**Kick-off: tabletop robot arm for press loading**

Our customers run small presses by hand. They want a four-axis SCARA arm that picks up blanks, turns them and lays them in the die. We plan 500 a year. It is a mid-priced product: cost matters, but not ahead of reliable running.

**Work**
- Payload 5 kg, reach 600 mm from the first axis.
- It must also work as close in as 250 mm, in front and up to 90° to either side.
- The tool's mounting face must travel from 80 mm above to 90 mm below the robot's own mounting face.
- At least 700 cycles an hour.
- The tool must bear 100 N downward, upward and sideways.

**Fit**
- Mass 18 kg.
- The pedestal top is 280 × 210 mm. It has four M8 threads on 170 × 162 mm, and two 6 mm dowels 128 mm apart, 19 mm ahead of the front threads. The base and its connectors must stay within this top.
- Guards leave 900 mm of height above the pedestal.
- Grippers fit the ISO 9409-1-31.5-4-M5 face. They need two 6 mm air lines and twelve signal wires, available on top of the arm.

**Supply and surroundings**
- Single-phase 230 V, 1 kW. The control cabinet is a separate project and stands behind the robot.
- Dry indoor workshop, IP20.

**Behaviour**
- If the power fails, a 5 kg load must stay up. A person must be able to release it by hand.
- After a weekend switched off, the robot must still know its position.

Processes and suppliers are open. Please report any target that you can't meet.

The designer's answer:

**1. What the work asks of each axis**

The payload at 2 g is 5 × 9.81 × 2 = 98 N, so the 100 N load covers it.

- Sideways at full reach, 100 N asks 100 × 0.6 = 60 N·m of the shoulder and 100 × 0.285 = 28.5 N·m of the elbow.
- Downward, with the weight of the links, it tilts the shoulder by about 104 N·m: 60 from the load, 33 from an 8.1 kg outer arm and 11 from the rest.
- The lift must travel at least 170 mm.

**2. Two links that pass over each other**

A gantry covering this half circle needs rails about 1,200 mm long, which a 280 mm pedestal can't carry. I use two horizontal links of 315 and 285 mm. The outer one lies above the inner one, so the elbow can fold by 150°. The tool then comes within 158 mm of the shoulder axis. The shoulder turns ±132°.

All turning axes are vertical, so gravity doesn't move shoulder or elbow, and neither has a brake.

**3. Shoulder and elbow: motor and gear on one axis**

Each has a 400 W servo and a 50:1 hat-type strain wave gear, size 25 at the shoulder and size 20 at the elbow. The gears set the ratings.

| Axis | Needed | Rated / peak | Speed |
|---|---|---|---|
| Shoulder | 60 N·m | 39 / 98 N·m | 450°/s |
| Elbow | 28.5 N·m | 25 / 56 N·m | 720°/s |

The loads lie above the continuous ratings but below the peaks, which suits short accelerations. The links' own inertia comes on top. With 5 kg at full reach the controller therefore allows 1.5 g, which takes about 3.6 × 14.7 / 0.6 = 88 N·m at the shoulder. Each gear's crossed roller bearing carries its link. The shoulder's is rated for 258 N·m of tilt, against 104.

I considered putting the elbow motor in the base, with a belt through the inner arm. That would take 1.25 × 0.315² = 0.12 kg·m² off about 3.6 kg·m² at the shoulder. This is too little to pay for a belt and two pulleys.

The wave generator may run 0.02 mm off centre. Its hub is therefore ground and pressed in. At the shoulder, the fits at shaft, motor pilot and gear pilot have 0.01 mm of diametral play each, so they add up to 0.015 mm off centre at mid-tolerance. At the small ends of h7 and h6, the two pilots alone allow (0.025 + 0.022) / 2 = 0.024 mm, so each seat must be bored to its measured motor and gear. At the elbow, the frame's bore is Ø52 so that the Ø50.1 generator passes, and a ground ring centres the motor in it.

**4. Lift and roll on one hollow shaft**

A separate lift slide would carry the 0.7 kg roll motor and its cables up and down. Instead, a Ø20 ball screw spline passes through the nose, and both its nuts are driven by fixed 100 W motors.

- **Lift.** A 32:48 belt drives the screw nut, lead 20 mm. The motor gives 0.32 × 1.5 × 2π / 0.02 = 151 N, or 125 N after losses. The 100 N load and the 0.8 kg quill need 108 N.
- **Roll.** Belts of 20:56 and 20:80 teeth give 11.2:1, and 3.2 N·m after losses. A single stage would need a 224-tooth pulley, Ø214, in a frame 118 mm wide. So there is a countershaft.

The stroke is 200 mm, with a urethane bumper 3 mm beyond each end. The tool face travels from 93 mm above the foot to 107 mm below it.

**5. Keeping the load up**

The screw can also turn the spline nut, so one brake isn't enough. The lift motor's brake holds 0.5 × 1.5 × 2π / 0.02 = 236 N, against 57 N from load and quill. The roll motor has its own brake. One button on the arm releases both. It needs 24 V from the cabinet, which stay on after an emergency stop. Fed by the mains alone, the button would fail with them, so a 3.2 Ah battery in the cabinet backs up its own line. Each robot is delivered with this battery and its charger.

**6. Getting wires past two solid joints**

The gears have motors on their axes and leave no path through the middle. Hollow gears and motors would open one, at a higher price. A Ø27 conduit arches from the base to the elbow axis and swivels in a ball bearing at each end. It holds nine leads and two air tubes. The bundle is tied to a fixed tongue under each swivel, so that the leads twist in the conduit and not at their plugs.

Each motor has an absolute encoder, backed up by its own lithium cell behind the connector panel.

**7. Castings that suit their hollows**

- **Base:** A356, sand cast round a core, because its room is closed by a roof and a ledge. The shoulder drive stands on the ledge and lifts out from above.
- **Inner arm and outer frame:** A356, gravity die cast. Both are open on one side, so steel cores draw out, and the shape needs draft. The inner arm has walls 6 mm thick at the open edge and a 7 mm roof over six ribbed pockets.
- **Elbow deck:** 100 N sideways at the lowest tool position twists the frame by 100 × 0.37 = 37 N·m. A web 70 mm wide and 17 mm high takes this to both side walls.

**8. The other pieces at 500 a year**

- **Cover:** injection moulded ABS, 3 mm thick. It has four screw channels and an inner skirt that shuts off the belts. Thermoforming can't make that skirt in one piece.
- **Seats, flanges and cover rings:** turned 6061. Fits that must be concentric are cut in one chucking.
- **Pulleys:** turned from toothed 6061 bar, so no teeth are cut here.
- **Panels, legs and motor plates:** laser-cut steel, folded where needed.
- **Hubs, countershaft, collars and centring ring:** C45 steel.

**9. Bought**

Motors, gears, the ball screw spline with its nuts, lift brake, belts, bearings, seals, conduit, connectors, cells and screws. For the cabinet, the release button's battery and its charger.

**10. Assembly**

1. Build the shoulder drive on the bench, lower it into the base and screw it down from above.
2. Screw on the inner arm, then the elbow gear and its ring.
3. Screw the outer frame to the elbow gear.
4. Fit the spline nut, countershaft and roll belt, then the bracket and screw nut. Run the quill in from above.
5. Fit the lift and roll motors on their sliding plates and tension the belts. Lower in the elbow motor.
6. Fit the legs and top panel. Hang the cover on the conduit, then fit conduit and harness, the connector panel and the bottom plate.
7. Lower the cover, then fit the lower stop collar and the tool flange.

**11. Service**

- The nut cover unscrews from below and slides down the quill for greasing.
- The connector panel can be laid down on its leads for changing cells.
- Jack screws retighten the belts.
- The harness comes off whole.

**12. Check against the brief**

| Target | Verdict |
|---|---|
| Reach 600 mm | Met: 315 + 285 |
| Work at 250 mm, 90° to either side | Met: 158 mm, ±132° |
| 80 above to 90 below | Met: 93 above, 107 below |
| 5 kg and 100 N | Met for drive force and torque, at peak rating for shoulder and elbow; strength and stiffness to be tested. Lasting sideways loads are limited to 39 / 0.6 = 65 N at full reach, so the buyer must say how long the 100 N lasts |
| 700 cycles an hour | To be tested; it allows 5.1 s a cycle. At an unhurried pace the moves alone would take 6.0 s, so the program runs them in 4.5 s, which leaves 0.6 s for gripping and letting go. The last swing is the hardest on the shoulder: it ends at full reach and, with a smooth rise and fall of speed, slows the tool by up to 6 × (1.26 × 0.6 + 1.40 × 0.285) / 0.8² = 10.8 m/s², against the 14.7 allowed with 5 kg |
| 18 kg | **Missed:** about 19.6 kg by estimate, without the harness. Saving this much would thin the castings, whose stiffness is still untested. Can the buyer accept the extra weight? |
| Pedestal top and threads | Met for base and sockets: 250 × 182 mm; holes and pins match. Open for the cabinet's plugs: with their cables they take 165 mm behind the panel and overhang the top. If the buyer can't allow that, the sockets must move |
| 900 mm height | To be tested: 741 mm straight ahead; the conduit rises further as its ends come closer, by estimate to about 800 mm |
| Tool face, air, signals | Met: four M5 on Ø31.5; two 6 mm unions and a 12-contact socket on top of the arm |
| 230 V, 1 kW | To be tested; the motors' ratings add up to 1,000 W before losses, so the controller caps their joint power at 650 W, which may lengthen the cycle. At an assumed efficiency of 75% they then draw 650 / 0.75 = 867 W, which leaves 133 W for brakes and electronics |
| IP20 | To be tested |
| Load held without power | Met: 236 N against 57 N; the roll brake holds 0.32 × 11.2 = 3.6 N·m against 57 × 0.02 / 2π = 0.2 N·m |
| Release by hand | Met with the battery in the cabinet, whose own project must still fit and wire it before the first robot is delivered; without it, someone could stay pinned under the tool until the mains return. The lamp takes 0.3 / 24 = 0.0125 A and the two brakes 2 × 0.25 = 0.5 A. After a weekend of 64 h without mains, 3.2 − 64 × 0.0125 = 2.4 Ah are left, which release the brakes for over 4 h |
| Position kept | To be tested; each encoder has its own 1.2 Ah cell |
| Reliable running | Not shown; the lives of gears, ball screw, belts and conduit at 700 cycles an hour must be worked out before release |
| Mid price | Not costed; the cover's mould is the item to watch at this volume |

Trade-offs and open points:

- **The quill bends.** At full stroke, 100 N sideways acts 330 mm below the spline nut. A plain Ø20/14 tube then bends by 100 × 330³ / (3 × 206,000 × 5,970) = 1 mm, and the grooves add to that. This stays open: I need to ask the buyer what the die allows.
- **Small motor shafts are nearly fully loaded.** The lift belt pulls with 2 × 35 = 70 N, and 78 N is allowed. Belt tension must be measured.
- **The controller must limit motion.** It keeps tool and load off the base, the conduit and the cabinet's plugs. It also slows the arm toward the ends of its range, because without power only the motors' shorted windings brake shoulder and elbow.
- **The quill has no bellows,** which limits the robot to dry rooms.

design.py (build123d, millimetres) builds the pieces and their assembly, and ends with product, the parts list, where each made piece names the folder of its shop programs. Its other words: bodies: what moves as one, the first standing still; joins: how the copies of a body hold; joints: a tree, each at 0 in the pose drawn; flexible: thin and springy; stops: copies that meet at the end of a range; couples: gears, screws, belts and cables; cables: drawn only; order: each copy with the way it comes from, and how far; show: about six seconds of the product at work; stands: false if it is held, hung or bolted down; mounted: what a wall, door or bench holds; in_place: wound, tied or threaded where it sits; yearly: how many are made in a year; spec: the ratings, loads, sizes and flows of such a product; drives: what moves each axis; tools: tool points with their payload; unit: two parts of one bought reducer or screw. Part 1 of 4:

FILE: design.py
"""Four-axis SCARA robot: 600 mm reach, 5 kg payload, 18 kg."""

import functools
import math
from collections import namedtuple

from build123d import *


# ---------------------------------------------------------------- patterns and standards
UPWARD, DOWNWARD, FORE, AFT = (0, 0, 1), (0, 0, -1), (-1, 0, 0), (1, 0, 0)
ON_FLOOR = (Align.CENTER, Align.CENTER, Align.MIN)
PITCH = {3: 0.5, 4: 0.7, 5: 0.8, 6: 1, 8: 1.25}  # ISO 261 coarse threads
CLEAR = {3: 3.4, 4: 4.5, 5: 5.5, 6: 6.6, 8: 9}  # ISO 273 medium clearance holes
CAP_HEAD = {3: (5.5, 2.5), 4: (7, 3), 5: (8.5, 4), 6: (10, 5), 8: (13, 6)}  # ISO 4762 head and key
COUNTERBORE = {3: (6, 3.5), 4: (7.5, 4.5), 6: (11, 6.5)}
LEAD_IN = 0.5  # chamfer on pilots, seats and shaft ends
SLIP, WIDE_SLIP = 0.04, 0.12  # come off a pilot or shaft that slides home, under and over 100 mm
PRESS, LIGHT_PRESS = 0.1, 0.02  # go onto a seat that holds by itself, and onto one that is staked or latched as well
CLOSE = 0.01  # the play or the grip of a fit that centres a wave generator; made faces are ground or fine-bored to IT6
THIN, THICK, PLATE_T = 2, 3, 4  # the sheet gauges
WASHER, THIN_NUT_H = (4.3, 9, 0.8), 2  # ISO 7089 and ISO 4035, M4
EARTH_WASHER, END_WASHER = (4.3, 8, 0.5), (3.2, 11, 2)  # DIN 6798 A, pressed flat; and one that holds a pulley on its shaft's end
CLINCH = {3: (4.2, 6.3, 1.5), 4: (5.4, 7.9, 2)}  # self-clinching nuts: hole, body and height
STOCK, CAST_FILLET = 1.5, 3  # on the machined faces of die castings, and in the corners of all castings

# Equal holes; depth is that of the full diameter or thread. kind: drilled, flat, reamed, tapped or blind (tapped).
Holes = namedtuple("Holes", "d depth mouths kind way", defaults=("drilled", DOWNWARD))


def polar(r, angle, centre=(0, 0)):
    return centre[0] + r * math.cos(math.radians(angle)), centre[1] + r * math.sin(math.radians(angle))


def circle(d, count, start=0, centre=(0, 0)):
    return [polar(d / 2, start + k * 360 / count, centre) for k in range(count)]


def corners(width, height, centre=(0, 0)):
    return [(centre[0] + i * width / 2, centre[1] + j * height / 2) for i, j in ((1, 1), (-1, 1), (-1, -1), (1, -1))]


def level(points, z):
    return [(x, y, z) for x, y in points]


def swung(points, angle, centre):
    """Points turned about their origin, then set down at centre."""
    return [polar(y, angle + 90, polar(x, angle, centre)) for x, y in points]


def slope(degrees):
    return math.tan(math.radians(degrees))


# ---------------------------------------------------------------- skeleton
UPPER_ARM, FOREARM = 315, 285
BASE_H = 202
ARM_Z, ARM_H = 208, 41
FRAME_Z = 254
STROKE, OVERTRAVEL = 200, 3  # the bumpers lie this far beyond each end of the stroke
SHOULDER_RANGE, ELBOW_RANGE, ROLL_RANGE = 132, 150, 360
ELBOW = (-UPPER_ARM, 0)  # seen from the shoulder
NOSE = (-FOREARM, 0)  # seen from the elbow

# ---------------------------------------------------------------- bought drives, to their catalogues
Key = namedtuple("Key", "w top length")  # DIN 6885; top is measured from the shaft's axis
BIG_KEY, SMALL_KEY, KEY_ROOM = Key(5, 9, 20), Key(2, 4.8, 10), 0.2
Motor = namedtuple("Motor", "side length flange pilot pilot_h circle screw shaft shaft_l sockets key key_z end_tap")
BIG_MOTOR = Motor(60, 108, 7, 50, 3, 70, 5, 14, 30, (68, 96), BIG_KEY, 19, (5, 12))
SMALL_MOTOR = Motor(40, 68.5, 5, 30, 2.5, 46, 4, 8, 30, (38, 58), SMALL_KEY, 11.5, None)  # with a long shaft, for pulley and brake hub
BRAKED_MOTOR = SMALL_MOTOR._replace(length=109, shaft_l=25, sockets=(70, 98, 84), key_z=15, end_tap=(3, 10))
SHAFT_FLAT = 3.5  # two flats on the end of the long shaft, from the axis
SOCKET_H, PLUG_H, PLUG_W, PLUG_T, NOSE_DEPTH = 6, 8, 13, 12, 5
POWER_NOSE, ENCODER_NOSE, BRAKE_NOSE, COIL_NOSE = (9, 8), (11, 5), (10, 6.5), (7, 9)  # each is too wide or too high for the others' sockets
Gear = namedtuple("Gear", "outer pilot length ring cup wave outer_circle inner_circle screw seal")  # wave: the generator's major axis
SHOULDER_GEAR = Gear(110, 85, 37, 24, 61.4, 62.6, 102, 77, 4, 67)  # size 25 hat type
ELBOW_GEAR = Gear(90, 70, 33.5, 21.5, 49.2, 50.1, 84, 62, 3, 53)  # size 20 hat type
AXES = ("shoulder", "elbow", "lift", "roll")  # drives and encoder channels 1 to 4
GEAR_RATIO = 50
GEAR_DECK = 15.5  # from the motor's flange to the circular spline
WAVE_Z, WAVE_W = 1, 9
CORD, GROOVE_W, GROOVE_H = 1.5, 2, 1.15  # O-rings and their grooves
SHOULDER_HAT_SEAL, ELBOW_HAT_SEAL, ARM_SEAL, MOTOR_SEAL = 90, 75, 46, 53
HAT_RELIEF = 2 * CORD + 0.2  # a hat is clamped at its rim only; the recess that lets it flex is this much wider than the bore of its O-ring
NUT_BODY, NUT_FLANGE, NUT_FLANGE_H, NUT_BODY_H, NUT_CIRCLE = 48, 64, 6, 21, 56
NUT_ROTOR, NUT_TOP = 39, 11
SCREW_NUT_L, SCREW_NUT_CIRCLE = 45, 31
SPLINE_NUT_L, SPLINE_NUT_CIRCLE = 59, 30
BRAKE_D, BRAKE_H, BRAKE_STANDOFF, BRAKE_DISC_Z = 54, 18, 20, 5.5
BRAKE_POINTS = circle(46, 3, 45)
PINION_BEARING = (8, 22, 7)  # 608
SHAFT_BEARING, BEARING_FLANGE_D, BEARING_FLANGE_H = (8, 19, 6), 22, 1.5  # F698
SWIVEL_BEARING = (30, 42, 7)  # 6806
SWIVEL_SEAT = SWIVEL_BEARING[1] - 0.02  # N7

# ---------------------------------------------------------------- base
FOOT_FRONT, FOOT_HALF, FOOT_T, FOOT_FRONT_R, FOOT_REAR_R = -78, 91, 10, 38, 12
BOLT_SEAT_W, BOLT_SEAT_REACH, BOLT_SEAT_DEPTH = 18, 8.5, 1  # a sunk seat at each bolt, open to the foot's edge; its reach inward from the hole
FOOT_RELIEF, PAD_FRONT, PAD_REAR, PAD_INNER = 1.5, -22, 115, 45
BASE_R, BASE_REAR_HALF, BASE_REAR, BASE_REAR_TOP = 74, 69, 154, 159
BASE_DRAFT, BASE_EDGE_R = 1.1, 2  # the draft starts from the parting at y = 0
BASE_BAND_Z, BASE_PANEL_X, BASE_PANEL_DEPTH = 181, 12, 1  # the round front is sunk under a band
ROOM_R, ROOM_HALF, ROOM_REAR, ROOM_FLOOR, ROOM_TOP = 68, 63.5, 146, 14, 192
HATCH_R, HATCH_REAR, HATCH_LAP, HATCH_DEPTH, HATCH_PLAY = 57, 133, 12, 5, 0.5
SEAT_D, SEAT_Z, SEAT_LIP = 126, 166.5, 3
LEDGE_D, LEDGE_Z, CUP_R, CUP_X = 88, 154.5, 71, 44
SHOULDER_RING_D, SHOULDER_RING_H, SHOULDER_RING_SEAT_H = 128, 1.5, 4
PANEL_X, PANEL_Z, PANEL_W, PANEL_H, PANEL_R, PANEL_PLAY = 153, 96, 112, 162, 8, 2.5
WINDOW_W, WINDOW_H = 90, 144
CONDUIT_X, CONDUIT_D = 128, 27
GLAND_D, GLAND_DROP, GLAND_BORE, GLAND_TONGUE = 35.5, 18.5, 23, 14
CABLE_HOLE, CABLE_HOLE_Z = GLAND_D + 0.3, BASE_H - GLAND_DROP - 1.5
BLOCK_W, BLOCK_H, BLOCK_PITCH, BLOCK_LIP, BLOCK_THROAT = 48, 10, 39, 1.5, 40
FOOT_HOLES = Holes(CLEAR[8], FOOT_T, level(corners(170, 162, (49, 0)), 0), way=UPWARD)
FOOT_PINS = Holes(6, 4.5, [(-55, 64, 0), (-55, -64, 0)], "reamed", UPWARD)
HATCH_POINTS = [*(polar(63, a) for a in (135, 225)), (45, 63), (45, -63), (139, 45), (139, -45)]
HATCH_TAPS = Holes(3, ROOM_FLOOR - HATCH_DEPTH, level(HATCH_POINTS, HATCH_DEPTH), "tapped", UPWARD)
BOTTOM_HOLES, COUNTERSINK = Holes(CLEAR[3], THICK, level(HATCH_POINTS, 0), way=UPWARD), 6.8
SEAT_POINTS = circle(118, 12, 15)  # outside the gear, so that the shoulder drive is unscrewed and lifted out from above
LEDGE_TAPS = Holes(4, SEAT_Z - LEDGE_Z, level(SEAT_POINTS, SEAT_Z), "tapped")
BASE_EARTH = (138.5, 0)  # in the floor, under the cable hole
BASE_EARTH_TAP = Holes(4, ROOM_FLOOR - HATCH_DEPTH, level([BASE_EARTH], HATCH_DEPTH), "tapped", UPWARD)
STOP_X, STOP_SPACER = 90, 2  # the arm meets the stop screw 1 degree past its range
STOP_RIB_W, STOP_RIB_Z = 22, 182  # a rib under the roof takes its thread
STOP_TAP = Holes(8, BASE_H - STOP_RIB_Z, [(STOP_X, 0, BASE_H)], "tapped")
BASE_BLOCK_TAPS = Holes(3, 7, level(corners(BLOCK_PITCH, BLOCK_PITCH, (CONDUIT_X, 0)), BASE_H), "blind")
PANEL_POINTS = corners(101, 132)
PANEL_TAPS = Holes(4, PANEL_X - ROOM_REAR, [(PANEL_X, u, PANEL_Z + v) for u, v in PANEL_POINTS], "tapped", FORE)

# Connector panel, across and up from its middle
# The two sockets differ in shell, keys and pins, so that neither takes the other's cable; pins are rings of (diameter, count).
Socket = namedtuple("Socket", "at flange pitch hole shell pins keys")
POWER_SOCKET = Socket((-20, -50), 42, 34, 31, 33, ((23, 14), (14, 9), (5, 3)), (90,))
SIGNAL_SOCKET = Socket((24, -50), 33, 26, 22, 23, ((12, 9), (4.5, 3)), (30, 150, 270))
SOCKET_POINTS = [p for socket in (POWER_SOCKET, SIGNAL_SOCKET) for p in corners(socket.pitch, socket.pitch, socket.at)]
PANEL_UNIONS, PANEL_USER, UNION_HOLE = [(-21, -16), (21, -16)], (0, -16), 12.3
USER_THREAD, USER_FLAT, USER_NOSE, USER_FLANGE, USER_NUT, USER_PLAY = 16, 7.2, 4.5, 20, 19, 0.15  # a rear-mounted M12 socket, in both panels
PANEL_EARTHS = [(-39, -16), (39, -16), (39, 2)]
HOLDER_AT, CELL_D, CELL_L, CELL_PITCH, CELL_Z = (0, 13), 14.5, 25, 16, 12.5
HOLDER_POINTS = [(HOLDER_AT[0] + u, HOLDER_AT[1]) for u in (-CELL_PITCH, CELL_PITCH)]
BOARD_AT, BOARD_W, BOARD_H, BOARD_T, BOARD_STANDOFF = (0, 52), 84, 34, 1.6, 8
BOARD_HOLES = corners(76, 26)
BOARD_POINTS = swung(BOARD_HOLES, 0, BOARD_AT)
HEADER_PITCH = 17
BOARD_ENCODERS = {axis: ((k - 1.5) * HEADER_PITCH, -11) for k, axis in enumerate(AXES)}
BOARD_INPUT, BOARD_CELLS = (-19, 11), [(x, 11) for x in (9, 16, 23, 30)]
STANDOFF_HOLE = {3: 4.2, 4: 7.1}

# ---------------------------------------------------------------- shoulder and elbow drives
# A rigid wave generator may run 0.02 off centre. Its hub is pressed in; shaft, motor pilot and gear pilot have CLOSE each, which gives 0.015.
HUB_D, HUB_FLANGE, HUB_FLANGE_H, HUB_L, HUB_NOSE = 22, 36, 4.5, 22, 21.4  # the wave generators are ordered bored and tapped to suit
CENTRING_D, CENTRING_H, CENTRING_BORE = 52, 7, 44  # the frame's bore passes the elbow's wave generator, and a ring centres the motor in it
LIP_D, LIP_H, LIP_RECESS_D, LIP_RECESS_H = 54, 1, 54.4, 1.2  # the ring's lip is caught between the motor's flange and a recess of the frame
HUB_POINTS = circle(29, 3, 60)
HUB_HOLES = Holes(CLEAR[3], HUB_FLANGE_H, level(HUB_POINTS, 0))
MOTOR_POINTS = circle(BIG_MOTOR.circle, 4, 45)
SEAT_GEAR_POINTS = circle(SHOULDER_GEAR.inner_circle, 16, 11.25)
SEAT_GEAR_HOLES = Holes(CLEAR[4], GEAR_DECK, level(SEAT_GEAR_POINTS, 0), way=UPWARD)
SEAT_GEAR_HEADS = Holes(*COUNTERBORE[4], level(SEAT_GEAR_POINTS, 0), "flat", UPWARD)
SEAT_MOTOR_TAPS = Holes(5, 10.5, level(MOTOR_POINTS, 0), "blind", UPWARD)
SEAT_BASE_HOLES = Holes(CLEAR[4], GEAR_DECK + SEAT_LIP, level(SEAT_POINTS, 0), way=UPWARD)
OUTPUT_D, OUTPUT_H, OUTPUT_BORE = SHOULDER_GEAR.outer - 0.6, 18, 42  # the arm is centred by the gear's outer ring
OUTPUT_Z = SEAT_Z + GEAR_DECK + SHOULDER_GEAR.length
OUTPUT_GEAR_POINTS = circle(SHOULDER_GEAR.outer_circle, 12, 7.5)
OUTPUT_GEAR_TAPS = Holes(4, OUTPUT_H, level(OUTPUT_GEAR_POINTS, OUTPUT_H), "tapped")

# ---------------------------------------------------------------- inner arm; its underside is z = 0
ARM_SHOULDER_R, ARM_ELBOW_R, ARM_DRAFT = 60.5, 54.5, 1.5
ARM_TOP_SHOULDER_R, ARM_TOP_ELBOW_R, ARM_BEVELS = 54, 52.5, (27.5, 12)  # the top's bevel leans in further at the shoulder than at the elbow
STRIKERS, STRIKER = [(-46, -54), (-46, 54)], (50, 20)  # the wall is thick where it meets the stop screw
ARM_SCREW_POINTS = circle(90, 8)
ARM_WALL, ARM_RIB, ARM_ROOF, ARM_RIBS = 6, 5, 7, ((-118, 1), (-196, 1), (-132, -1), (-210, -1))
ARM_POCKET = OUTPUT_Z + OUTPUT_H - ARM_Z
ARM_GEAR_Z, ARM_RELIEF_D, ARM_RELIEF_H = 16, 66, 8
RING_D, RING_H, RING_BORE, RING_SEAT, RING_SEAT_H = 104, 4, 72, 98, 3.5
ARM_HOLES = Holes(CLEAR[6], ARM_H - ARM_POCKET, level(ARM_SCREW_POINTS, ARM_H))
ARM_HEADS = Holes(*COUNTERBORE[6], level(ARM_SCREW_POINTS, ARM_H), "flat")
OUTPUT_ARM_TAPS = Holes(6, 12, level(ARM_SCREW_POINTS, OUTPUT_H), "blind")
ARM_GEAR_TAPS = Holes(3, 9.5, level(circle(ELBOW_GEAR.outer_circle, 12, -7.5, ELBOW), ARM_GEAR_Z), "blind")

# ---------------------------------------------------------------- belt drives: 3GT profile, whose round teeth fill their grooves
BELT_PITCH, BELT_BACK, PITCH_LINE = 3, 1.25, 0.38
TOOTH_H, TOOTH_TIP_R, TOOTH_FLANK_R, TOOTH_FLANK_AT, TOOTH_ROOT_R = 1.14, 0.85, 1.52, 0.61, 0.25
Belt = namedtuple("Belt", "length width small large z")
LIFT_BELT = Belt(384, 9, 32, 48, 84)
ROLL_BELT = Belt(375, 15, 20, 80, 21)
MOTOR_BELT = Belt(279, 9, 20, 56, 61.5)
# Jack screws set them to 35, 80 and 30 N a span; the two motor shafts then carry 70 and 60 N, of the 78 N that they bear.
LIFT_ANGLE, ROLL_ANGLE, MOTOR_ANGLE = 11, -14, 6
BELT_ROOM = 1  # on each side of a belt
LIFT_FACE, ROLL_FACE, MOTOR_FACE = (belt.width + 2 * BELT_ROOM for belt in (LIFT_BELT, ROLL_BELT, MOTOR_BELT))
FLANGE_T, FLANGE_SEAT_H, FLANGE_RISE, BOSS_D, STAKE_W = 1.2, 1.5, 2, 11.4, 0.4
FLANGE_SEAT = {LIFT_BELT.small: 22, ROLL_BELT.small: 14.5}
ROLL_BOSS, COUNTER_BOSS, IDLER_BOSS = 3, 0.5, 1
IDLER_DISH, IDLER_WEB, IDLER_HUB_D, IDLER_HUB_L = 31, 3, 16, 12  # the countershaft pulley hangs down round the upper bearing
NUT_PULLEY_BORE, NUT_PULLEY_LIP, ROLL_WEB = 20.8, 2, 5
BUMPER_H, BUMPER_SEAT_H = 5, 2
UPPER_BUMPER, LOWER_BUMPER = (22, 40, BUMPER_H), (19.6, 32, 3)  # urethane rings: bore, outside and height
BRAKE_HUB_D, BRAKE_HUB_H, BRAKE_SQUARE, BRAKE_SQUARE_H = 18, 6, 12, 5


def pitch_r(teeth):
    return teeth * BELT_PITCH / math.pi / 2


def tip_r(teeth):
    return round(pitch_r(teeth) - PITCH_LINE, 2)


def centres(belt):
    """The distance between the two pulleys that a belt of this length gives."""
    free = belt.length - BELT_PITCH * (belt.small + belt.large) / 2
    return (free + math.sqrt(free**2 - 8 * (pitch_r(belt.large) - pitch_r(belt.small)) ** 2)) / 4


def set_screw_holes(d, radius, z):
    """Two radial threads, one over each flat of the shaft."""
    return [Holes(d, radius - 2.5, [(radius * x, radius * y, z)], "tapped", (-x, -y, 0)) for x, y in ((1, 0), (0, 1))]


LIFT_AT = polar(centres(LIFT_BELT), LIFT_ANGLE, NOSE)
COUNTER_AT = polar(centres(ROLL_BELT), ROLL_ANGLE, NOSE)
ROLL_AT = polar(centres(MOTOR_BELT), MOTOR_ANGLE, COUNTER_AT)
BRAKE_SET_SCREWS = set_screw_holes(4, BRAKE_HUB_D / 2, BRAKE_HUB_H / 2)
LIFT_WEB = LIFT_FACE - BUMPER_SEAT_H
LIFT_PULLEY_HOLES = Holes(CLEAR[4], LIFT_WEB, level(circle(SCREW_NUT_CIRCLE, 4, 45), LIFT_WEB))
LIFT_PULLEY_HEADS = Holes(*COUNTERBORE[4], LIFT_PULLEY_HOLES.mouths, "flat")
ROLL_PULLEY_HOLES = Holes(CLEAR[4], ROLL_WEB, level(circle(SPLINE_NUT_CIRCLE, 4, 45), ROLL_WEB))

# Motor plate and countershaft holder; x runs along their belts
SLOT_TRAVEL = 5
PLATE_SLOTS = [(-33, 0), (33, 7), (33, -7)]
PLATE_TAB_X, PLATE_TAB_HALF, PLATE_TAB_DROP, TENSION_Z = 46, 14, 19, -12
PLATE_OUTLINE = [(PLATE_TAB_X, PLATE_TAB_HALF), (36, PLATE_TAB_HALF), (23, 24), (-21, 24), (-31, 7), (-42, 7), (-42, -7), (-31, -7),
                 (-19, -22), (-2, -30), (13, -30), (24, -21), (36, -PLATE_TAB_HALF), (PLATE_TAB_X, -PLATE_TAB_HALF)]
PLATE_PILOT = SMALL_MOTOR.pilot + 0.25
PLATE_MOTOR_TAPS = Holes(4, PLATE_T, level(circle(SMALL_MOTOR.circle, 2, 135), PLATE_T), "tapped")
PLATE_BRAKE_HOLES = Holes(STANDOFF_HOLE[4], PLATE_T, level(BRAKE_POINTS, PLATE_T))
TENSION_TAP = Holes(4, PLATE_T, [(PLATE_TAB_X + 2 * PLATE_T, 0, TENSION_Z)], "tapped", FORE)
# The countershaft's lower bearing is pressed against a shoulder. The upper one lies in the motor belt's plane, 23 above it, and floats.
# They carry 250 and 155 N of the 3300 and 2240 N that they are rated for: 29,000 hours and more at full speed.
HOLDER_D, HOLDER_LOW, HOLDER_FLANGE, HOLDER_EAR = 28, -4, 11, 8
UPPER_BEARING_Z, BEARING_FLOAT = 19.5, 0.3  # its underside above the holder's mounting face, and the gap under its flange
HOLDER_SHOULDER = HOLDER_LOW + PINION_BEARING[2]
HOLDER_HIGH = UPPER_BEARING_Z + SHAFT_BEARING[2] - BEARING_FLANGE_H - BEARING_FLOAT
HOLDER_SEAT, HOLDER_BORE = PINION_BEARING[1] - 0.02, SHAFT_BEARING[1] + 0.02  # N7 and G7
HOLDER_SLOTS = [(-31.5, 0), (31.5, 0)]
JACK_EAR_X, JACK_EAR, JACK_Z = 47, 6, HOLDER_FLANGE / 2  # a screw through a lug of the frame draws this ear back, and tightens the roll belt
JACK_LUG_X, JACK_LUG_D, JACK_LUG_H, JACK_FACE = 58, 12, 12, 63
JACK_TAP = Holes(4, JACK_EAR_X - HOLDER_SLOTS[1][0] - SLOT_TRAVEL / 2, [(JACK_EAR_X, 0, JACK_Z)], "tapped", FORE)
END_GAP = 0.5  # the countershaft ends this far inside each pulley, so that the end washers clamp these against the bearings

# ---------------------------------------------------------------- outer arm frame; its underside is z = 0
TAIL = 8  # the rear half round lies this far behind the elbow
FRAME_R, FRAME_H, FRAME_EDGE_R, FRAME_DRAFT = 58.8, 43, 14, 1.5
FRAME_WALL, POST_DRAFT, POST_D, POST_H = 5, 2, 13, 77
GEAR_RECESS = ARM_Z + ARM_GEAR_Z + ELBOW_GEAR.length - FRAME_Z
DECK_Z, DECK_D = GEAR_RECESS + GEAR_DECK, 80
WEB_Z, WEB_W, WEB_ROOT_R = DECK_Z - 2, 70, 1.5  # a web carries the elbow deck across to both side walls
NUT_SEAT_Z, NOSE_POCKET = 17, 84
BRACKET_D, BRACKET_FLANGE, BRACKET_NECK, BRACKET_H, BRACKET_SPIGOT, BRACKET_CIRCLE = 106, 8, 66, 29, 3, 96
BRACKET_POINTS = circle(BRACKET_CIRCLE, 4)
BUFFER_X, BUFFER_D, BUFFER_H = -136, 20, 16  # the inner arm meets it 1 degree past the range
COVER_POINTS = [(x, y) for x in (-247, -41) for y in (-54.5, 54.5)]
LEG_W, LEG_Y, LEG_FOOT_Y, LEG_TOP_Y, LEG_HOLES = 50, 37, 53, 14.5, [(-15, 48), (15, 48)]
LEG_NOTCH = GLAND_D + 3
LEG_WINDOWS, LEG_WINDOW = (94, 111), (PLUG_W + 0.2, PLUG_T + 0.2)  # the heights and size of two windows for lead sockets
FRAME_GEAR_POINTS = circle(ELBOW_GEAR.inner_circle, 16, 11.25)
FRAME_GEAR_HOLES = Holes(CLEAR[3], GEAR_DECK, level(FRAME_GEAR_POINTS, DECK_Z))
FRAME_GEAR_HEADS = Holes(*COUNTERBORE[3], level(FRAME_GEAR_POINTS, DECK_Z), "flat")
FRAME_MOTOR_TAPS = Holes(5, 10.5, level(MOTOR_POINTS, DECK_Z), "blind")
SPLINE_NUT_ANGLE = 30
FRAME_NUT_TAPS = Holes(4, NUT_SEAT_Z, level(circle(NUT_CIRCLE, 6, SPLINE_NUT_ANGLE, NOSE), NUT_SEAT_Z), "tapped")
CONE_POINTS = circle(62, 3, 60)
FRAME_CONE_TAPS = Holes(3, NUT_SEAT_Z, level(swung(CONE_POINTS, 0, NOSE), 0), "tapped", UPWARD)
FRAME_BRACKET_TAPS = Holes(5, 13.5, level(swung(BRACKET_POINTS, ROLL_ANGLE, NOSE), FRAME_H), "blind")
FRAME_HOLDER_TAPS = Holes(4, 11.5, level(swung(HOLDER_SLOTS, ROLL_ANGLE, COUNTER_AT), FRAME_H), "blind")
FRAME_LEG_TAPS = Holes(4, 11.5, level(LEG_HOLES + swung(LEG_HOLES, 180, (0, 0)), FRAME_H), "blind")
FRAME_COVER_TAPS = Holes(4, 11.5, level(COVER_POINTS, FRAME_H), "blind")
FRAME_PLATE_TAPS = Holes(4, 11.5, level(swung(PLATE_SLOTS, LIFT_ANGLE, LIFT_AT) + swung(PLATE_SLOTS, MOTOR_ANGLE, ROLL_AT), POST_H), "blind")
FRAME_EARTH = (-62, 36)
FRAME_EARTH_TAP = Holes(4, 11.5, level([FRAME_EARTH], FRAME_H), "blind")
FRAME_JACK_HOLE = Holes(CLEAR[4], JACK_LUG_D, level([polar(JACK_FACE, ROLL_ANGLE, COUNTER_AT)], FRAME_H + JACK_Z), way=(*polar(-1, ROLL_ANGLE), 0))
FRAME_BUFFER_TAP = Holes(8, NUT_SEAT_Z, [(BUFFER_X, 0, 0)], "tapped", UPWARD)
BRACKET_HOLES = Holes(CLEAR[5], BRACKET_FLANGE, level(BRACKET_POINTS, BRACKET_FLANGE))
BRACKET_TAPS = Holes(4, 11.5, level(circle(NUT_CIRCLE, 6, 15), BRACKET_H), "blind")
CONE_D, CONE_RIM, CONE_STEP_D, CONE_STEP, CONE_TIP_D, CONE_H, CONE_MOUTH = 75, 16, 49, 26, 41, 33.5, 38
CONE_HEADS = Holes(COUNTERBORE[3][0], CONE_STEP - CONE_RIM, level(CONE_POINTS, -CONE_STEP), "flat", UPWARD)
CONE_HOLES = Holes(CLEAR[3], CONE_RIM, level(CONE_POINTS, -CONE_RIM), way=UPWARD)

# ---------------------------------------------------------------- cover; its rim is z = 0
COVER_Z, COVER_H, COVER_R, COVER_WALL, COVER_DRAFT = 35, 171, 59.5, 3, 1.5
BAND_R, BAND_H, BAND_EDGE_R, BAND_ROOM = 62, 11, 1.5, FRAME_R + 0.8
SLOPE = [(-360, 57), (-245, 121), (-128, 169), (100, 205)]  # an arc from the nose to the crest, and its run-out
CREST_R, NOSE_EDGE_R, TOP_EDGE_R, REAR_EDGE_R, TURRET_ROOT_R = 70, 30, 14, 5.5, 7
TURRET_D, TURRET_STEP, TURRET_TOP_D, TURRET_H, TURRET_WALL, TURRET_DRAFT = 52, 137, 48, 153, 2.5, 1.7
GUARD_D, GUARD_TOP = 42, TURRET_STEP + 1.5  # a lip in the turret passes the collar
SKIRT_Z, SKIRT_BORE, SKIRT_WALL = 63, 48.6, 1.8  # the turret goes on down to 4 above the screw pulley, and shuts off the belts
CHANNEL_W, CHANNEL_DRAFT, CHANNEL_WALL, CHANNEL_CORE_DRAFT = 10, 0.55, 2.5, 1.1
TOP_WINDOW, TOP_WINDOW_W, NOTCH_W = (-85, 28), 62, 30
TOP_SCREW_POINTS = [(x, y) for x in (-93, 38) for y in (-26, 26)]
TOP_Z = COVER_Z + COVER_H - COVER_WALL - THIN  # the top panel's underside, above the frame's
TOP_FRONT, TOP_HALF, TOP_REAR_R = -100, 35, 49
TOP_UNIONS, BUTTON_AT, LAMP_AT, LAMP_HOLE = [(-38, -13), (-38, 13)], (-62, 16), (-64, -9), 6.3
TOP_USER = (42, 0)
TOP_EARTHS = [(47, 18), (47, -18)]
TOP_PRESS_HOLES = [Holes(CLINCH[4][0], THIN, level(TOP_SCREW_POINTS, THIN)), Holes(4, THIN, level(TOP_EARTHS, THIN))]
LEG_POINTS = corners(BLOCK_PITCH, BLOCK_PITCH)[:2]
LEG_PRESS_HOLES = Holes(CLINCH[3][0], THIN, level(LEG_POINTS, TOP_Z - FRAME_H))
BLOCK_HOLES = Holes(CLEAR[3], BLOCK_H, level(corners(BLOCK_PITCH, BLOCK_PITCH), 0), way=UPWARD)
SLEEVE_BORE, SLEEVE_D, SLEEVE_DROP, SLEEVE_SOCKET = 24.5, 32, 17, 24
CONDUIT_BORE, CONDUIT_ROOT, CLIP_Z, CLIP_T, CLIP_SLOT = 23, 25, -10, 1.5, 1.6  # a clip in the sleeve lies in a corrugation of the conduit
# Where each lead and tube lies in the bundle, seen from above at the base, and its diameter
Lane = namedtuple("Lane", "x y d")
POWER_D, SIGNAL_D, TRUNK_D, USER_D, BRAKE_LEAD_D, EARTH_D, LEAD_D, AIR_D, BUNDLE_D = 5, 4, 6, 5.5, 3, 2.5, 2, 6, 19.8
LANES = {"elbow power": Lane(-5.8, -3.5, POWER_D), "lift power": Lane(-1.3, 7.3, POWER_D), "roll power": Lane(1.7, -0.5, POWER_D),
         "elbow encoder": Lane(-7.9, 0.7, SIGNAL_D), "lift encoder": Lane(3.4, 7.1, SIGNAL_D), "roll encoder": Lane(7.6, -2.2, SIGNAL_D),
         "brake": Lane(-1, -7, BRAKE_LEAD_D), "earth": Lane(-5, 5.9, EARTH_D), "user": Lane(-3.1, 2.1, USER_D),
         "air 1": Lane(3.8, -5.8, AIR_D), "air 2": Lane(6.3, 2.8, AIR_D)}

# ---------------------------------------------------------------- quill and tool end
QUILL_D, QUILL_BORE, QUILL_LEAD, QUILL_TOP = 20, 14, 20, 565
TRACK_START, TRACK_D = -6.5, 3.4  # the ball track runs out at both ends
QUILL_DIMPLE, QUILL_DIMPLE_R = 3.2, 8.5  # a closed pocket takes the tool flange's set screw
SNAP_WIRE, SNAP_DROP = 2, 2.5  # a DIN 7993 ring in the quill's top backs the upper collar
SPLINES, SPLINE_D = circle(QUILL_D + 0.8, 6, 48), 2.4
COLLAR_D, COLLAR_H, COLLAR_SLIT, COLLAR_ANGLE = 36, 11, 1.5, 160
COLLAR_SCREW_X, COLLAR_SEAT, COLLAR_REACH = 13.5, 4.5, 16
COLLAR_HOLE = Holes(CLEAR[4], COLLAR_SEAT, [(COLLAR_SCREW_X, COLLAR_SEAT, COLLAR_H / 2)], "flat", (0, -1, 0))
COLLAR_TAP = Holes(4, COLLAR_REACH, [(COLLAR_SCREW_X, 0, COLLAR_H / 2)], "tapped", (0, -1, 0))
TOOL_Z, TOOL_D, TOOL_DISC, TOOL_H, TOOL_ANGLE = 93, 45, 13, 29, -12
TOOL_SPIGOT_D, TOOL_SPIGOT, TOOL_PILOT = 40, 4, 4.5  # ISO 9409-1-31.5-4-M5 face: spigot 40 h8 and recess 20 H7
TOOL_STOP, TOOL_STOP_D, TOOL_SET_Z = 6, 17, 9.5
CLAMP_W, CLAMP_BACK, CLAMP_GAP, CLAMP_EAR, CLAMP_SCREW_X, CAP_LIFT = 37, 17, 0.5, 12, 14, 0.5
CAP_BRIDGE, CAP_ROOT_R = 17, 2
CLAMP_SCREW_Z = (TOOL_DISC + TOOL_H) / 2
CAP_H = TOOL_H - TOOL_DISC - CAP_LIFT
TOOL_TAPS = Holes(5, 8, level(circle(31.5, 4, 45), 0), "blind", UPWARD)
TOOL_PIN = Holes(5, 5, [(31.5 / 2, 0, 0)], "reamed", UPWARD)
TOOL_SET_SCREW = Holes(3, (TOOL_D - QUILL_D) / 2 + 1, [(0, -TOOL_D / 2, TOOL_SET_Z)], "tapped", (0, 1, 0))
CLAMP_TAPS = Holes(4, CLAMP_BACK, [(x, CLAMP_GAP, CLAMP_SCREW_Z) for x in (-CLAMP_SCREW_X, CLAMP_SCREW_X)], "tapped", (0, 1, 0))
CAP_HOLES = Holes(CLEAR[4], CLAMP_EAR - CLAMP_GAP, [(x, -CLAMP_EAR, CLAMP_SCREW_Z - TOOL_DISC - CAP_LIFT) for x, _, _ in CLAMP_TAPS.mouths],
                  way=(0, 1, 0))


# ================================================================ features that many pieces share
def holes(*patterns):
    """Drills, reams and taps patterns in the part being built."""
    for d, depth, mouths, kind, way in patterns:
        with Locations(*[Plane(mouth, z_dir=way) for mouth in mouths]):
            Cylinder(d / 2, depth, align=ON_FLOOR, mode=Mode.SUBTRACT)
            if kind in ("blind", "reamed"):
                core, run = (d - PITCH[d], depth + 2.5 * PITCH[d]) if kind == "blind" else (d - 0.2, depth + 1)
                Cylinder(core / 2, run, align=ON_FLOOR, mode=Mode.SUBTRACT)


def disc(d, low, high, at=(0, 0), mode=Mode.ADD):
    with Locations((*at, low)):
        Cylinder(d / 2, high - low, align=ON_FLOOR, mode=mode)


def seat(d, mouth, floor, at=(0, 0)):
    """A bore from the level of its mouth to that of its floor, with a lead-in."""
    way = math.copysign(1, floor - mouth)
    disc(d, min(mouth, floor), max(mouth, floor), at, Mode.SUBTRACT)
    with Locations(Plane((*at, mouth), z_dir=(0, 0, way))):
        Cone(d / 2 + LEAD_IN, d / 2, LEAD_IN, align=ON_FLOOR, mode=Mode.SUBTRACT)


def seal_groove(bore, low):
    with BuildSketch(Plane.XY.offset(low), mode=Mode.PRIVATE) as groove:
        Circle((bore + CORD + GROOVE_W) / 2)
        Circle((bore + CORD - GROOVE_W) / 2, mode=Mode.SUBTRACT)
    extrude(groove.sketch, GROOVE_H, mode=Mode.SUBTRACT)


def chamfered(section):
    """A turned piece's corners (diameter, z) as (radius, z); a third number chamfers that corner."""
    points = [Vector(corner[0] / 2, corner[1]) for corner in section]
    outline = []
    for k, (point, corner) in enumerate(zip(points, section)):
        ends = [point + (points[j % len(points)] - point).normalized() * corner[2] for j in (k - 1, k + 1)] if len(corner) > 2 else [point]
        outline += [(round(end.X, 4), round(end.Y, 4)) for end in ends]
    return outline


def turned(section):
    """Revolves a half section about z in the part being built."""
    with BuildSketch(Plane.XZ, mode=Mode.PRIVATE) as half:
        Polygon(*chamfered(section), align=None)
    revolve(Plane.XZ * half.sketch_local, Axis.Z)


def pear(z, x0, r0, x1, r1):
    """Two circles on the x axis and their tangents, at height z."""
    angle = math.degrees(math.acos((r0 - r1) / (x1 - x0)))
    with BuildSketch(Plane.XY.offset(z), mode=Mode.PRIVATE) as outline:
        with BuildLine():
            front = ThreePointArc(polar(r0, angle, (x0, 0)), (x0 - r0, 0), polar(r0, -angle, (x0, 0)))
            rear = ThreePointArc(polar(r1, -angle, (x1, 0)), (x1 + r1, 0), polar(r1, angle, (x1, 0)))
            Line(front @ 1, rear @ 0)
            Line(rear @ 1, front @ 0)
        make_face()
    return outline.sketch


def dee(z, r, rear, half, corner, ridge=0):
    """A half round about the shoulder axis, closed by a box behind it; a ridge gives the rear its draft."""
    with BuildSketch(Plane.XY.offset(z), mode=Mode.PRIVATE) as outline:
        with BuildLine():
            Polyline((0, r), (rear, half), *([(rear + ridge, 0)] if ridge else []), (rear, -half), (0, -r))
            ThreePointArc((0, -r), (-r, 0), (0, r))
        make_face()
        fillet([v for v in outline.vertices() if v.X > 1 and abs(v.Y) > 1], corner)
    return outline.sketch


@functools.cache
def tooth():
    """A belt's tooth, standing on the y axis and pointing to -x; it runs on a little into the belt's back."""
    tip = Vector(TOOTH_TIP_R - TOOTH_H, 0)
    flank = Vector(tip.X + math.sqrt((TOOTH_FLANK_R - TOOTH_TIP_R) ** 2 - TOOTH_FLANK_AT**2), -TOOTH_FLANK_AT)
    root = Vector(-TOOTH_ROOT_R, flank.Y + math.sqrt((TOOTH_FLANK_R + TOOTH_ROOT_R) ** 2 - (flank.X + TOOTH_ROOT_R) ** 2))
    upper, lower = (flank + (centre - flank).normalized() * TOOTH_FLANK_R for centre in (tip, root))
    with BuildSketch(mode=Mode.PRIVATE) as outline:
        with BuildLine():
            RadiusArc((-TOOTH_H, 0), upper, TOOTH_TIP_R)
            RadiusArc(upper, lower, TOOTH_FLANK_R)
            RadiusArc(lower, (0, root.Y), -TOOTH_ROOT_R)
            Polyline((0, root.Y), (0.5, root.Y), (0.5, 0))
            mirror(about=Plane.XZ)
        make_face()
    return outline.sketch


@functools.cache
def toothed_bar(teeth):
    """The section of the stock bar that a pulley is turned from; its grooves are the belt's teeth, with no gap."""
    with BuildSketch(mode=Mode.PRIVATE) as section:
        Circle(tip_r(teeth))
        with PolarLocations(tip_r(teeth), teeth):
            add(tooth(), mode=Mode.SUBTRACT)
    return section.sketch


def pulley(section, teeth):
    """Turns a section from toothed bar, in the part being built."""
    turned([(d + (1 if d == 2 * tip_r(teeth) else 0), *rest) for d, *rest in section])
    extrude(Pos(0, 0, -20) * toothed_bar(teeth), 60, dir=UPWARD, mode=Mode.INTERSECT)


def keyway(key):
    Box(key.top + KEY_ROOM, key.w, 100, align=(Align.MIN, Align.CENTER, Align.CENTER), mode=Mode.SUBTRACT)


def key_outline(key, z, play=0):
    """A round-ended key with its middle at height z, on the plane of its top."""
    with BuildSketch(Plane.YZ.offset(key.top), mode=Mode.PRIVATE) as outline:
        with Locations((0, z)):
            SlotOverall(key.length - play, key.w - play, rotation=90)
    return outline.sketch


# ================================================================ base
def base_outline(z):
    """The body's section at height z; its back leans out toward the top."""
    return dee(z, BASE_R, BASE_REAR + (BASE_REAR_TOP - BASE_REAR) * z / BASE_H, BASE_REAR_HALF, 3, BASE_REAR_HALF * slope(BASE_DRAFT))


@functools.cache
def base_skin():
    """The base as cast, solid."""
    ridge, draft = BASE_REAR_HALF * slope(BASE_DRAFT), slope(BASE_DRAFT)
    with BuildPart() as foot:
        with BuildSketch() as plan:
            front, rear = FOOT_FRONT + FOOT_HALF * draft, BASE_REAR - 1
            Polygon((FOOT_FRONT, 0), (front, -FOOT_HALF), (rear, -FOOT_HALF), (rear + FOOT_HALF * draft, 0), (rear, FOOT_HALF), (front, FOOT_HALF),
                    align=None)
            fillet([v for v in plan.vertices() if v.X < 0 and abs(v.Y) > 1], FOOT_FRONT_R)
            fillet([v for v in plan.vertices() if v.X > 0 and abs(v.Y) > 1], FOOT_REAR_R)
        extrude(amount=FOOT_T)
        with BuildSketch(Plane.YZ):
            Polygon((0, FOOT_T), (100, FOOT_T - 100 * draft), (100, 20), (-100, 20), (-100, FOOT_T - 100 * draft), align=None)
        extrude(amount=200, both=True, mode=Mode.SUBTRACT)
    with BuildPart() as bolt_seats:
        with BuildSketch(Plane.XY.offset(FOOT_T / 2)) as plan:
            with Locations(*[Location((x, y), 0 if y < 0 else 180) * Pos(0, BOLT_SEAT_REACH) for x, y, _ in FOOT_HOLES.mouths]):
                Trapezoid(BOLT_SEAT_W, 3 * BOLT_SEAT_REACH, 90 - BASE_DRAFT, align=(Align.CENTER, Align.MAX))
            fillet(plan.vertices(), CAST_FILLET)
        extrude(amount=FOOT_T)
        add(Pos(0, 0, -BOLT_SEAT_DEPTH) * foot.part, mode=Mode.SUBTRACT)
    with BuildPart() as panel:
        with BuildSketch(Plane.XZ):
            with Locations((BASE_PANEL_X, ROOM_FLOOR)):
                RectangleRounded(150, BASE_BAND_Z - ROOM_FLOOR, 10, align=(Align.MAX, Align.MIN))
        extrude(amount=100, both=True)
        extrude(dee(0, BASE_R - BASE_PANEL_DEPTH, BASE_REAR, BASE_REAR_HALF - BASE_PANEL_DEPTH, 3), BASE_H, dir=UPWARD, mode=Mode.SUBTRACT)
    with BuildPart() as skin:
        loft([base_outline(0), base_outline(BASE_H)], ruled=True)
        add(panel.part, mode=Mode.SUBTRACT)
        add(foot.part - bolt_seats.part)
        # A root round the body, where it leaves the foot
        loft([dee(z, BASE_R + flare, BASE_REAR - 1, BASE_REAR_HALF + flare, 5, ridge)
              for z, flare in ((7, 3), (FOOT_T + 0.5, 0.8), (ROOM_FLOOR - 0.5, -0.2))], ruled=True)
    return skin.part


@functools.cache
def base_room():
    """The hollow that the sand core leaves, with the hatch under it and the panel's window and recess behind it."""
    with BuildPart() as cup:
        with BuildSketch(Plane.XY.offset(LEDGE_Z)):
            Circle(CUP_R)
            with Locations((CUP_X, 0)):
                Rectangle(120, 160, align=(Align.MAX, Align.CENTER))
        extrude(amount=50)
        with BuildSketch(Plane.XY.offset(STOP_RIB_Z)):
            SlotCenterPoint((CUP_R, 0), (STOP_X, 0), STOP_RIB_W)
        extrude(amount=20)
    with BuildPart() as room:
        extrude(dee(ROOM_FLOOR, ROOM_R, ROOM_REAR, ROOM_HALF, 6), ROOM_TOP - ROOM_FLOOR, dir=UPWARD)
        add(cup.part, mode=Mode.SUBTRACT)
        fillet(room.edges(), CAST_FILLET)
        extrude(dee(-25, HATCH_R, HATCH_REAR, HATCH_R, 10), ROOM_FLOOR + 26, dir=UPWARD)
        with BuildSketch(Plane.YZ.offset(PANEL_X)):
            with Locations((0, PANEL_Z)):
                RectangleRounded(PANEL_W + 2 * PANEL_PLAY, PANEL_H + 2 * PANEL_PLAY, PANEL_R + PANEL_PLAY)
        extrude(amount=30)
        fillet(room.edges().filter_by_position(Axis.X, PANEL_X, PANEL_X), PANEL_PLAY - 0.3)
        with BuildSketch(Plane.YZ.offset(ROOM_REAR - 1)):
            with Locations((0, PANEL_Z)):
                RectangleRounded(WINDOW_W, WINDOW_H, 6)
        extrude(amount=30)
    return room.part


def hatch_outline(z, play):
    return dee(z, HATCH_R + HATCH_LAP + play, HATCH_REAR + HATCH_LAP + play, HATCH_R + HATCH_LAP + play, 12 + play)


def make_base():
    with BuildPart() as base:
        add(base_skin())
        fillet(base.edges().group_by(Axis.Z)[-1], BASE_EDGE_R)
        add(base_room(), mode=Mode.SUBTRACT)
        # Four pads carry it
        with BuildSketch():
            with Locations(((PAD_FRONT + PAD_REAR) / 2, 0)):
                Rectangle(PAD_REAR - PAD_FRONT, 200)
            Rectangle(400, 2 * PAD_INNER)
        extrude(amount=FOOT_RELIEF, mode=Mode.SUBTRACT)
        extrude(hatch_outline(0, HATCH_PLAY), HATCH_DEPTH, dir=UPWARD, mode=Mode.SUBTRACT)
        # The shoulder drive stands on a ledge
        seat(SEAT_D, BASE_H, SEAT_Z)
        disc(LEDGE_D, LEDGE_Z, SEAT_Z, mode=Mode.SUBTRACT)
        seat(CABLE_HOLE, BASE_H, CABLE_HOLE_Z, (CONDUIT_X, 0))
        holes(FOOT_HOLES, FOOT_PINS, HATCH_TAPS, LEDGE_TAPS, BASE_EARTH_TAP, STOP_TAP, BASE_BLOCK_TAPS, PANEL_TAPS)
    return base.part


SHOULDER_RING_BORE = SHOULDER_GEAR.outer + 1.5
SHOULDER_RING = [(SHOULDER_RING_BORE, -SHOULDER_RING_SEAT_H), (SEAT_D + PRESS, -SHOULDER_RING_SEAT_H, LEAD_IN), (SEAT_D + PRESS, 0),
                 (SHOULDER_RING_D, 0, LEAD_IN), (SHOULDER_RING_D, SHOULDER_RING_H, 0.3), (SHOULDER_RING_BORE, SHOULDER_RING_H, LEAD_IN)]


def make_shoulder_ring():
    """Covers the shoulder drive's screws; it is prised out by the chamfer under its rim."""
    with BuildPart() as ring:
        turned(SHOULDER_RING)
    return ring.part


def make_bottom_plate():
    with BuildPart() as plate:
        extrude(hatch_outline(0, 0), THICK, dir=UPWARD)
        with Locations(*[Plane(mouth, z_dir=DOWNWARD) for mouth in BOTTOM_HOLES.mouths]):
            CounterSinkHole(BOTTOM_HOLES.d / 2, COUNTERSINK / 2, THICK, 90)
    return plate.part


PANEL_PRESS_HOLES = [Holes(CLINCH[3][0], THIN, level(SOCKET_POINTS + BOARD_POINTS, THIN)), Holes(4, THIN, level(PANEL_EARTHS, THIN))]


def user_outline(play=0):
    """A user socket's thread, with the flat that keeps it from turning in its panel."""
    with BuildSketch(mode=Mode.PRIVATE) as outline:
        Circle(USER_THREAD / 2 + play)
        with Locations((USER_FLAT + play, 0)):
            Rectangle(USER_THREAD, USER_THREAD, align=(Align.MIN, Align.CENTER), mode=Mode.SUBTRACT)
    return outline.sketch


def make_connector_panel():
    with BuildPart() as panel:
        with BuildSketch():
            RectangleRounded(PANEL_W, PANEL_H, PANEL_R)
            for d, points in ((POWER_SOCKET.hole, [POWER_SOCKET.at]), (SIGNAL_SOCKET.hole, [SIGNAL_SOCKET.at]),
                              (UNION_HOLE, PANEL_UNIONS), (CLEAR[4], PANEL_POINTS), (CLEAR[3], HOLDER_POINTS)):
                with Locations(*points):
                    Circle(d / 2, mode=Mode.SUBTRACT)
            with Locations(PANEL_USER):
                add(user_outline(USER_PLAY), mode=Mode.SUBTRACT)
        extrude(amount=THIN)
        holes(*PANEL_PRESS_HOLES)
    return panel.part


def make_encoder_board():
    with BuildPart() as board:
        with BuildSketch():
            Rectangle(BOARD_W, BOARD_H)
            with Locations(*BOARD_HOLES):
                Circle(1.6, mode=Mode.SUBTRACT)
        extrude(amount=BOARD_T)
    return board.part


def block_outline():
    with BuildSketch(mode=Mode.PRIVATE) as outline:
        RectangleRounded(BLOCK_W, BLOCK_W, 2)
    return outline.sketch


def make_conduit_block():
    with BuildPart() as block:
        extrude(block_outline(), BLOCK_H)
        seat(SWIVEL_SEAT, 0, BLOCK_H - BLOCK_LIP)
        disc(BLOCK_THROAT, 0, BLOCK_H, mode=Mode.SUBTRACT)
        holes(BLOCK_HOLES)
    return block.part


SLEEVE_TOP, SLEEVE_SEAT = SWIVEL_BEARING[2] + BLOCK_LIP, SWIVEL_BEARING[0] + 0.01  # k6
SLEEVE_FLOOR, SLEEVE_MOUTH = SLEEVE_TOP - SLEEVE_SOCKET, CONDUIT_D + 0.2
SLEEVE = [(SLEEVE_BORE, -SLEEVE_DROP, LEAD_IN), (SLEEVE_D, -SLEEVE_DROP, LEAD_IN), (SLEEVE_D, 0), (SLEEVE_SEAT, 0), (SLEEVE_SEAT, SLEEVE_TOP, 0.3),
          (SLEEVE_MOUTH, SLEEVE_TOP, 0.3), (SLEEVE_MOUTH, SLEEVE_FLOOR), (SLEEVE_BORE, SLEEVE_FLOOR)]

def clip_seat(z):
    """What the clip's groove leaves of the sleeve; its two flats break through into the socket."""
    with BuildSketch(Plane.XY.offset(z), mode=Mode.PRIVATE) as core:
        Circle(SLEEVE_D / 2 - 1)
        Rectangle(SLEEVE_D, CONDUIT_ROOT, mode=Mode.INTERSECT)
    return core.sketch


def make_conduit_sleeve():
    """A clip locks the conduit in it, and it swivels with the conduit."""
    with BuildPart() as sleeve:
        turned(SLEEVE)
        with BuildSketch(Plane.XY.offset(CLIP_Z)):
            Circle(SLEEVE_D)
            add(clip_seat(0), mode=Mode.SUBTRACT)
        extrude(amount=CLIP_SLOT, mode=Mode.SUBTRACT)
    return sleeve.part


GLAND_RIM, GLAND_RIM_H = SWIVEL_SEAT + PRESS, BLOCK_H - BLOCK_LIP - SWIVEL_BEARING[2]
GLAND_END, TONGUE_D = GLAND_DROP + GLAND_TONGUE, GLAND_BORE + 2 * THIN
GLAND = [(GLAND_BORE, -GLAND_END, LEAD_IN), (TONGUE_D, -GLAND_END, 0.3), (TONGUE_D, -GLAND_DROP), (GLAND_D, -GLAND_DROP, LEAD_IN), (GLAND_D, 0),
         (GLAND_RIM, 0), (GLAND_RIM, GLAND_RIM_H, 0.3), (GLAND_D + 2, GLAND_RIM_H), (GLAND_D + 2, 1), (SLEEVE_D + 1, 1),
         (SLEEVE_D + 1, THIN - GLAND_DROP), (GLAND_BORE, THIN - GLAND_DROP, 0.3)]


def make_harness_gland():
    """Pressed into the block behind the bearing. The bundle is tied to its tongue, so the leads twist in the conduit and not at their plugs."""
    with BuildPart() as gland:
        turned(GLAND)
        with Locations((0, 0, -GLAND_DROP)):
            Box(GLAND_D, GLAND_D, GLAND_TONGUE, align=(Align.MAX, Align.CENTER, Align.MAX), mode=Mode.SUBTRACT)
    return gland.part


# ================================================================ shoulder and elbow drives
SHOULDER_SEAT = [(BIG_MOTOR.pilot, 0, LEAD_IN), (SEAT_D - WIDE_SLIP, 0, 1), (SEAT_D - WIDE_SLIP, GEAR_DECK + SEAT_LIP, LEAD_IN),
                 (SHOULDER_GEAR.pilot, GEAR_DECK + SEAT_LIP, LEAD_IN), (SHOULDER_GEAR.pilot, GEAR_DECK), (BIG_MOTOR.pilot, GEAR_DECK, LEAD_IN)]


def make_shoulder_seat():
    with BuildPart() as part:
        turned(SHOULDER_SEAT)
        seal_groove(MOTOR_SEAL, 0)
        holes(SEAT_GEAR_HOLES, SEAT_GEAR_HEADS, SEAT_MOTOR_TAPS, SEAT_BASE_HOLES)
    return part.part


OUTPUT_FLANGE = [(OUTPUT_BORE, GROOVE_H, LEAD_IN), (SHOULDER_HAT_SEAL + HAT_RELIEF, GROOVE_H), (SHOULDER_HAT_SEAL + HAT_RELIEF, 0),
                 (OUTPUT_D, 0, LEAD_IN), (OUTPUT_D, OUTPUT_H, 1), (OUTPUT_BORE, OUTPUT_H, LEAD_IN)]


def make_output_flange():
    with BuildPart() as flange:
        turned(OUTPUT_FLANGE)
        seal_groove(ARM_SEAL, OUTPUT_H - GROOVE_H)
        holes(OUTPUT_GEAR_TAPS, OUTPUT_ARM_TAPS)
    return flange.part


HUB_SEAT, HUB_SEAT_END = HUB_D + CLOSE, -HUB_FLANGE_H - WAVE_W  # m5


def wave_hub(stock=0):
    """The hub's section; stock is what the lathe leaves on its bore, seat and shoulder for the grinder."""
    bore, seat_d, shoulder = BIG_MOTOR.shaft - 2 * stock, HUB_SEAT + 2 * stock, -HUB_FLANGE_H - stock
    return [(bore, -HUB_L, LEAD_IN + stock), (HUB_NOSE, -HUB_L, LEAD_IN), (HUB_NOSE, HUB_SEAT_END - 1), (seat_d, HUB_SEAT_END), (seat_d, shoulder),
            (HUB_FLANGE, shoulder, 0.3 + stock), (HUB_FLANGE, 0, 0.3), (bore, 0, 0.3 + stock)]


def make_wave_hub():
    """Pressed into the wave generator, and keyed on the motor shaft, flush with its end."""
    with BuildPart() as hub:
        turned(wave_hub())
        keyway(BIG_KEY)
        holes(HUB_HOLES)
    return hub.part


CENTRING_PILOT, CENTRING_SEAT, CENTRING_DEPTH = CENTRING_D - CLOSE, BIG_MOTOR.pilot - 2 * CLOSE, BIG_MOTOR.pilot_h + 0.5


def centring_ring(stock=0):
    """The ring's section; stock is what the lathe leaves on its two fits for the grinder."""
    pilot, seat_d = CENTRING_PILOT + 2 * stock, CENTRING_SEAT - 2 * stock
    return [(seat_d, 0, 0.3 + stock), (LIP_D, 0), (LIP_D, LIP_H), (pilot, LIP_H), (pilot, CENTRING_H, 1 + stock),
            (CENTRING_BORE, CENTRING_H, LEAD_IN), (CENTRING_BORE, CENTRING_DEPTH), (seat_d, CENTRING_DEPTH)]


def make_centring_ring():
    """Pressed onto the elbow motor's pilot before the wave generator goes on."""
    with BuildPart() as ring:
        turned(centring_ring())
    return ring.part


RETAINER_D = HUB_FLANGE + 3


def make_wave_retainer():
    with BuildPart() as retainer:
        with BuildSketch():
            Circle(RETAINER_D / 2)
            Circle(CLEAR[5] / 2, mode=Mode.SUBTRACT)
            with Locations(*HUB_POINTS):
                Circle(CLEAR[3] / 2, mode=Mode.SUBTRACT)
        extrude(amount=THICK)
    return retainer.part


# ================================================================ inner arm
def arm_outline(z, inset):
    return pear(z, -UPPER_ARM, ARM_ELBOW_R - inset, 0, ARM_SHOULDER_R - inset)


@functools.cache
def arm_skin():
    with BuildPart() as skin:
        loft([arm_outline(z, z * slope(ARM_DRAFT)) for z in (0, ARM_H + 1)], ruled=True)
        at_shoulder, at_elbow = (slope(angle) for angle in ARM_BEVELS)
        loft([pear(ARM_H - drop, -UPPER_ARM, ARM_TOP_ELBOW_R + drop * at_elbow, 0, ARM_TOP_SHOULDER_R + drop * at_shoulder)
              for drop in (ARM_H + 1, 0)], ruled=True, mode=Mode.INTERSECT)
    return skin.part


@functools.cache
def arm_pockets():
    """Six pockets between staggered ribs, and a relief under the elbow."""
    with BuildPart() as pockets:
        with BuildSketch() as plan:
            add(arm_outline(0, ARM_WALL))
            Circle(ARM_SHOULDER_R, mode=Mode.SUBTRACT)
            with Locations(ELBOW):
                Circle(ARM_ELBOW_R - 2, mode=Mode.SUBTRACT)
            with Locations(*STRIKERS):
                SlotOverall(*STRIKER, mode=Mode.SUBTRACT)
            Rectangle(3 * UPPER_ARM, ARM_RIB, mode=Mode.SUBTRACT)
            with Locations(*[(x, side * ARM_SHOULDER_R / 2) for x, side in ARM_RIBS]):
                Rectangle(ARM_RIB, ARM_SHOULDER_R, mode=Mode.SUBTRACT)
            fillet(plan.vertices(), 6)
        for pocket in plan.faces():
            extrude(pocket, ARM_H - ARM_ROOF, dir=UPWARD, taper=POST_DRAFT)
        with Locations(ELBOW):
            Cone(ARM_RELIEF_D / 2, ARM_RELIEF_D / 2 - 1, ARM_RELIEF_H, align=ON_FLOOR)
        fillet([edge for edge in pockets.edges() if edge.bounding_box().min.Z > 1], CAST_FILLET)
    return pockets.part


def make_inner_arm():
    with BuildPart() as arm:
        add(arm_skin())
        add(arm_pockets(), mode=Mode.SUBTRACT)
        seat(SHOULDER_GEAR.outer, 0, ARM_POCKET)
        seat(RING_SEAT, ARM_H, ARM_H - RING_SEAT_H, ELBOW)
        seat(ELBOW_GEAR.outer, ARM_H - RING_SEAT_H, ARM_GEAR_Z, ELBOW)
        disc(ELBOW_HAT_SEAL + HAT_RELIEF, ARM_GEAR_Z - GROOVE_H, ARM_GEAR_Z, ELBOW, Mode.SUBTRACT)
        holes(ARM_HOLES, ARM_HEADS, ARM_GEAR_TAPS)
    return arm.part


ELBOW_RING = [(ELBOW_GEAR.outer + 1, 0.3 - RING_SEAT_H), (RING_SEAT + PRESS, 0.3 - RING_SEAT_H, LEAD_IN), (RING_SEAT + PRESS, 0), (RING_D, 0, 1),
              (RING_D, RING_H, 0.3), (RING_BORE, RING_H), (RING_BORE, 0), (ELBOW_GEAR.outer + 1, 0)]


def make_elbow_ring():
    """Covers the elbow gear's screws and keeps dust out of its bearing; it is prised out by the chamfer under its rim."""
    with BuildPart() as ring:
        turned(ELBOW_RING)
    return ring.part


# ================================================================ outer arm
def tray(inset, draft, stock=0):
    """The frame's outside, or the room in it."""
    with BuildPart() as part:
        r = FRAME_R - inset + stock * slope(draft)
        extrude(pear(FRAME_H + stock, -FOREARM, r, TAIL, r), FRAME_H + stock - inset, dir=DOWNWARD, taper=draft)
        fillet(part.edges().group_by(Axis.Z)[0], FRAME_EDGE_R - inset)
    return part.part
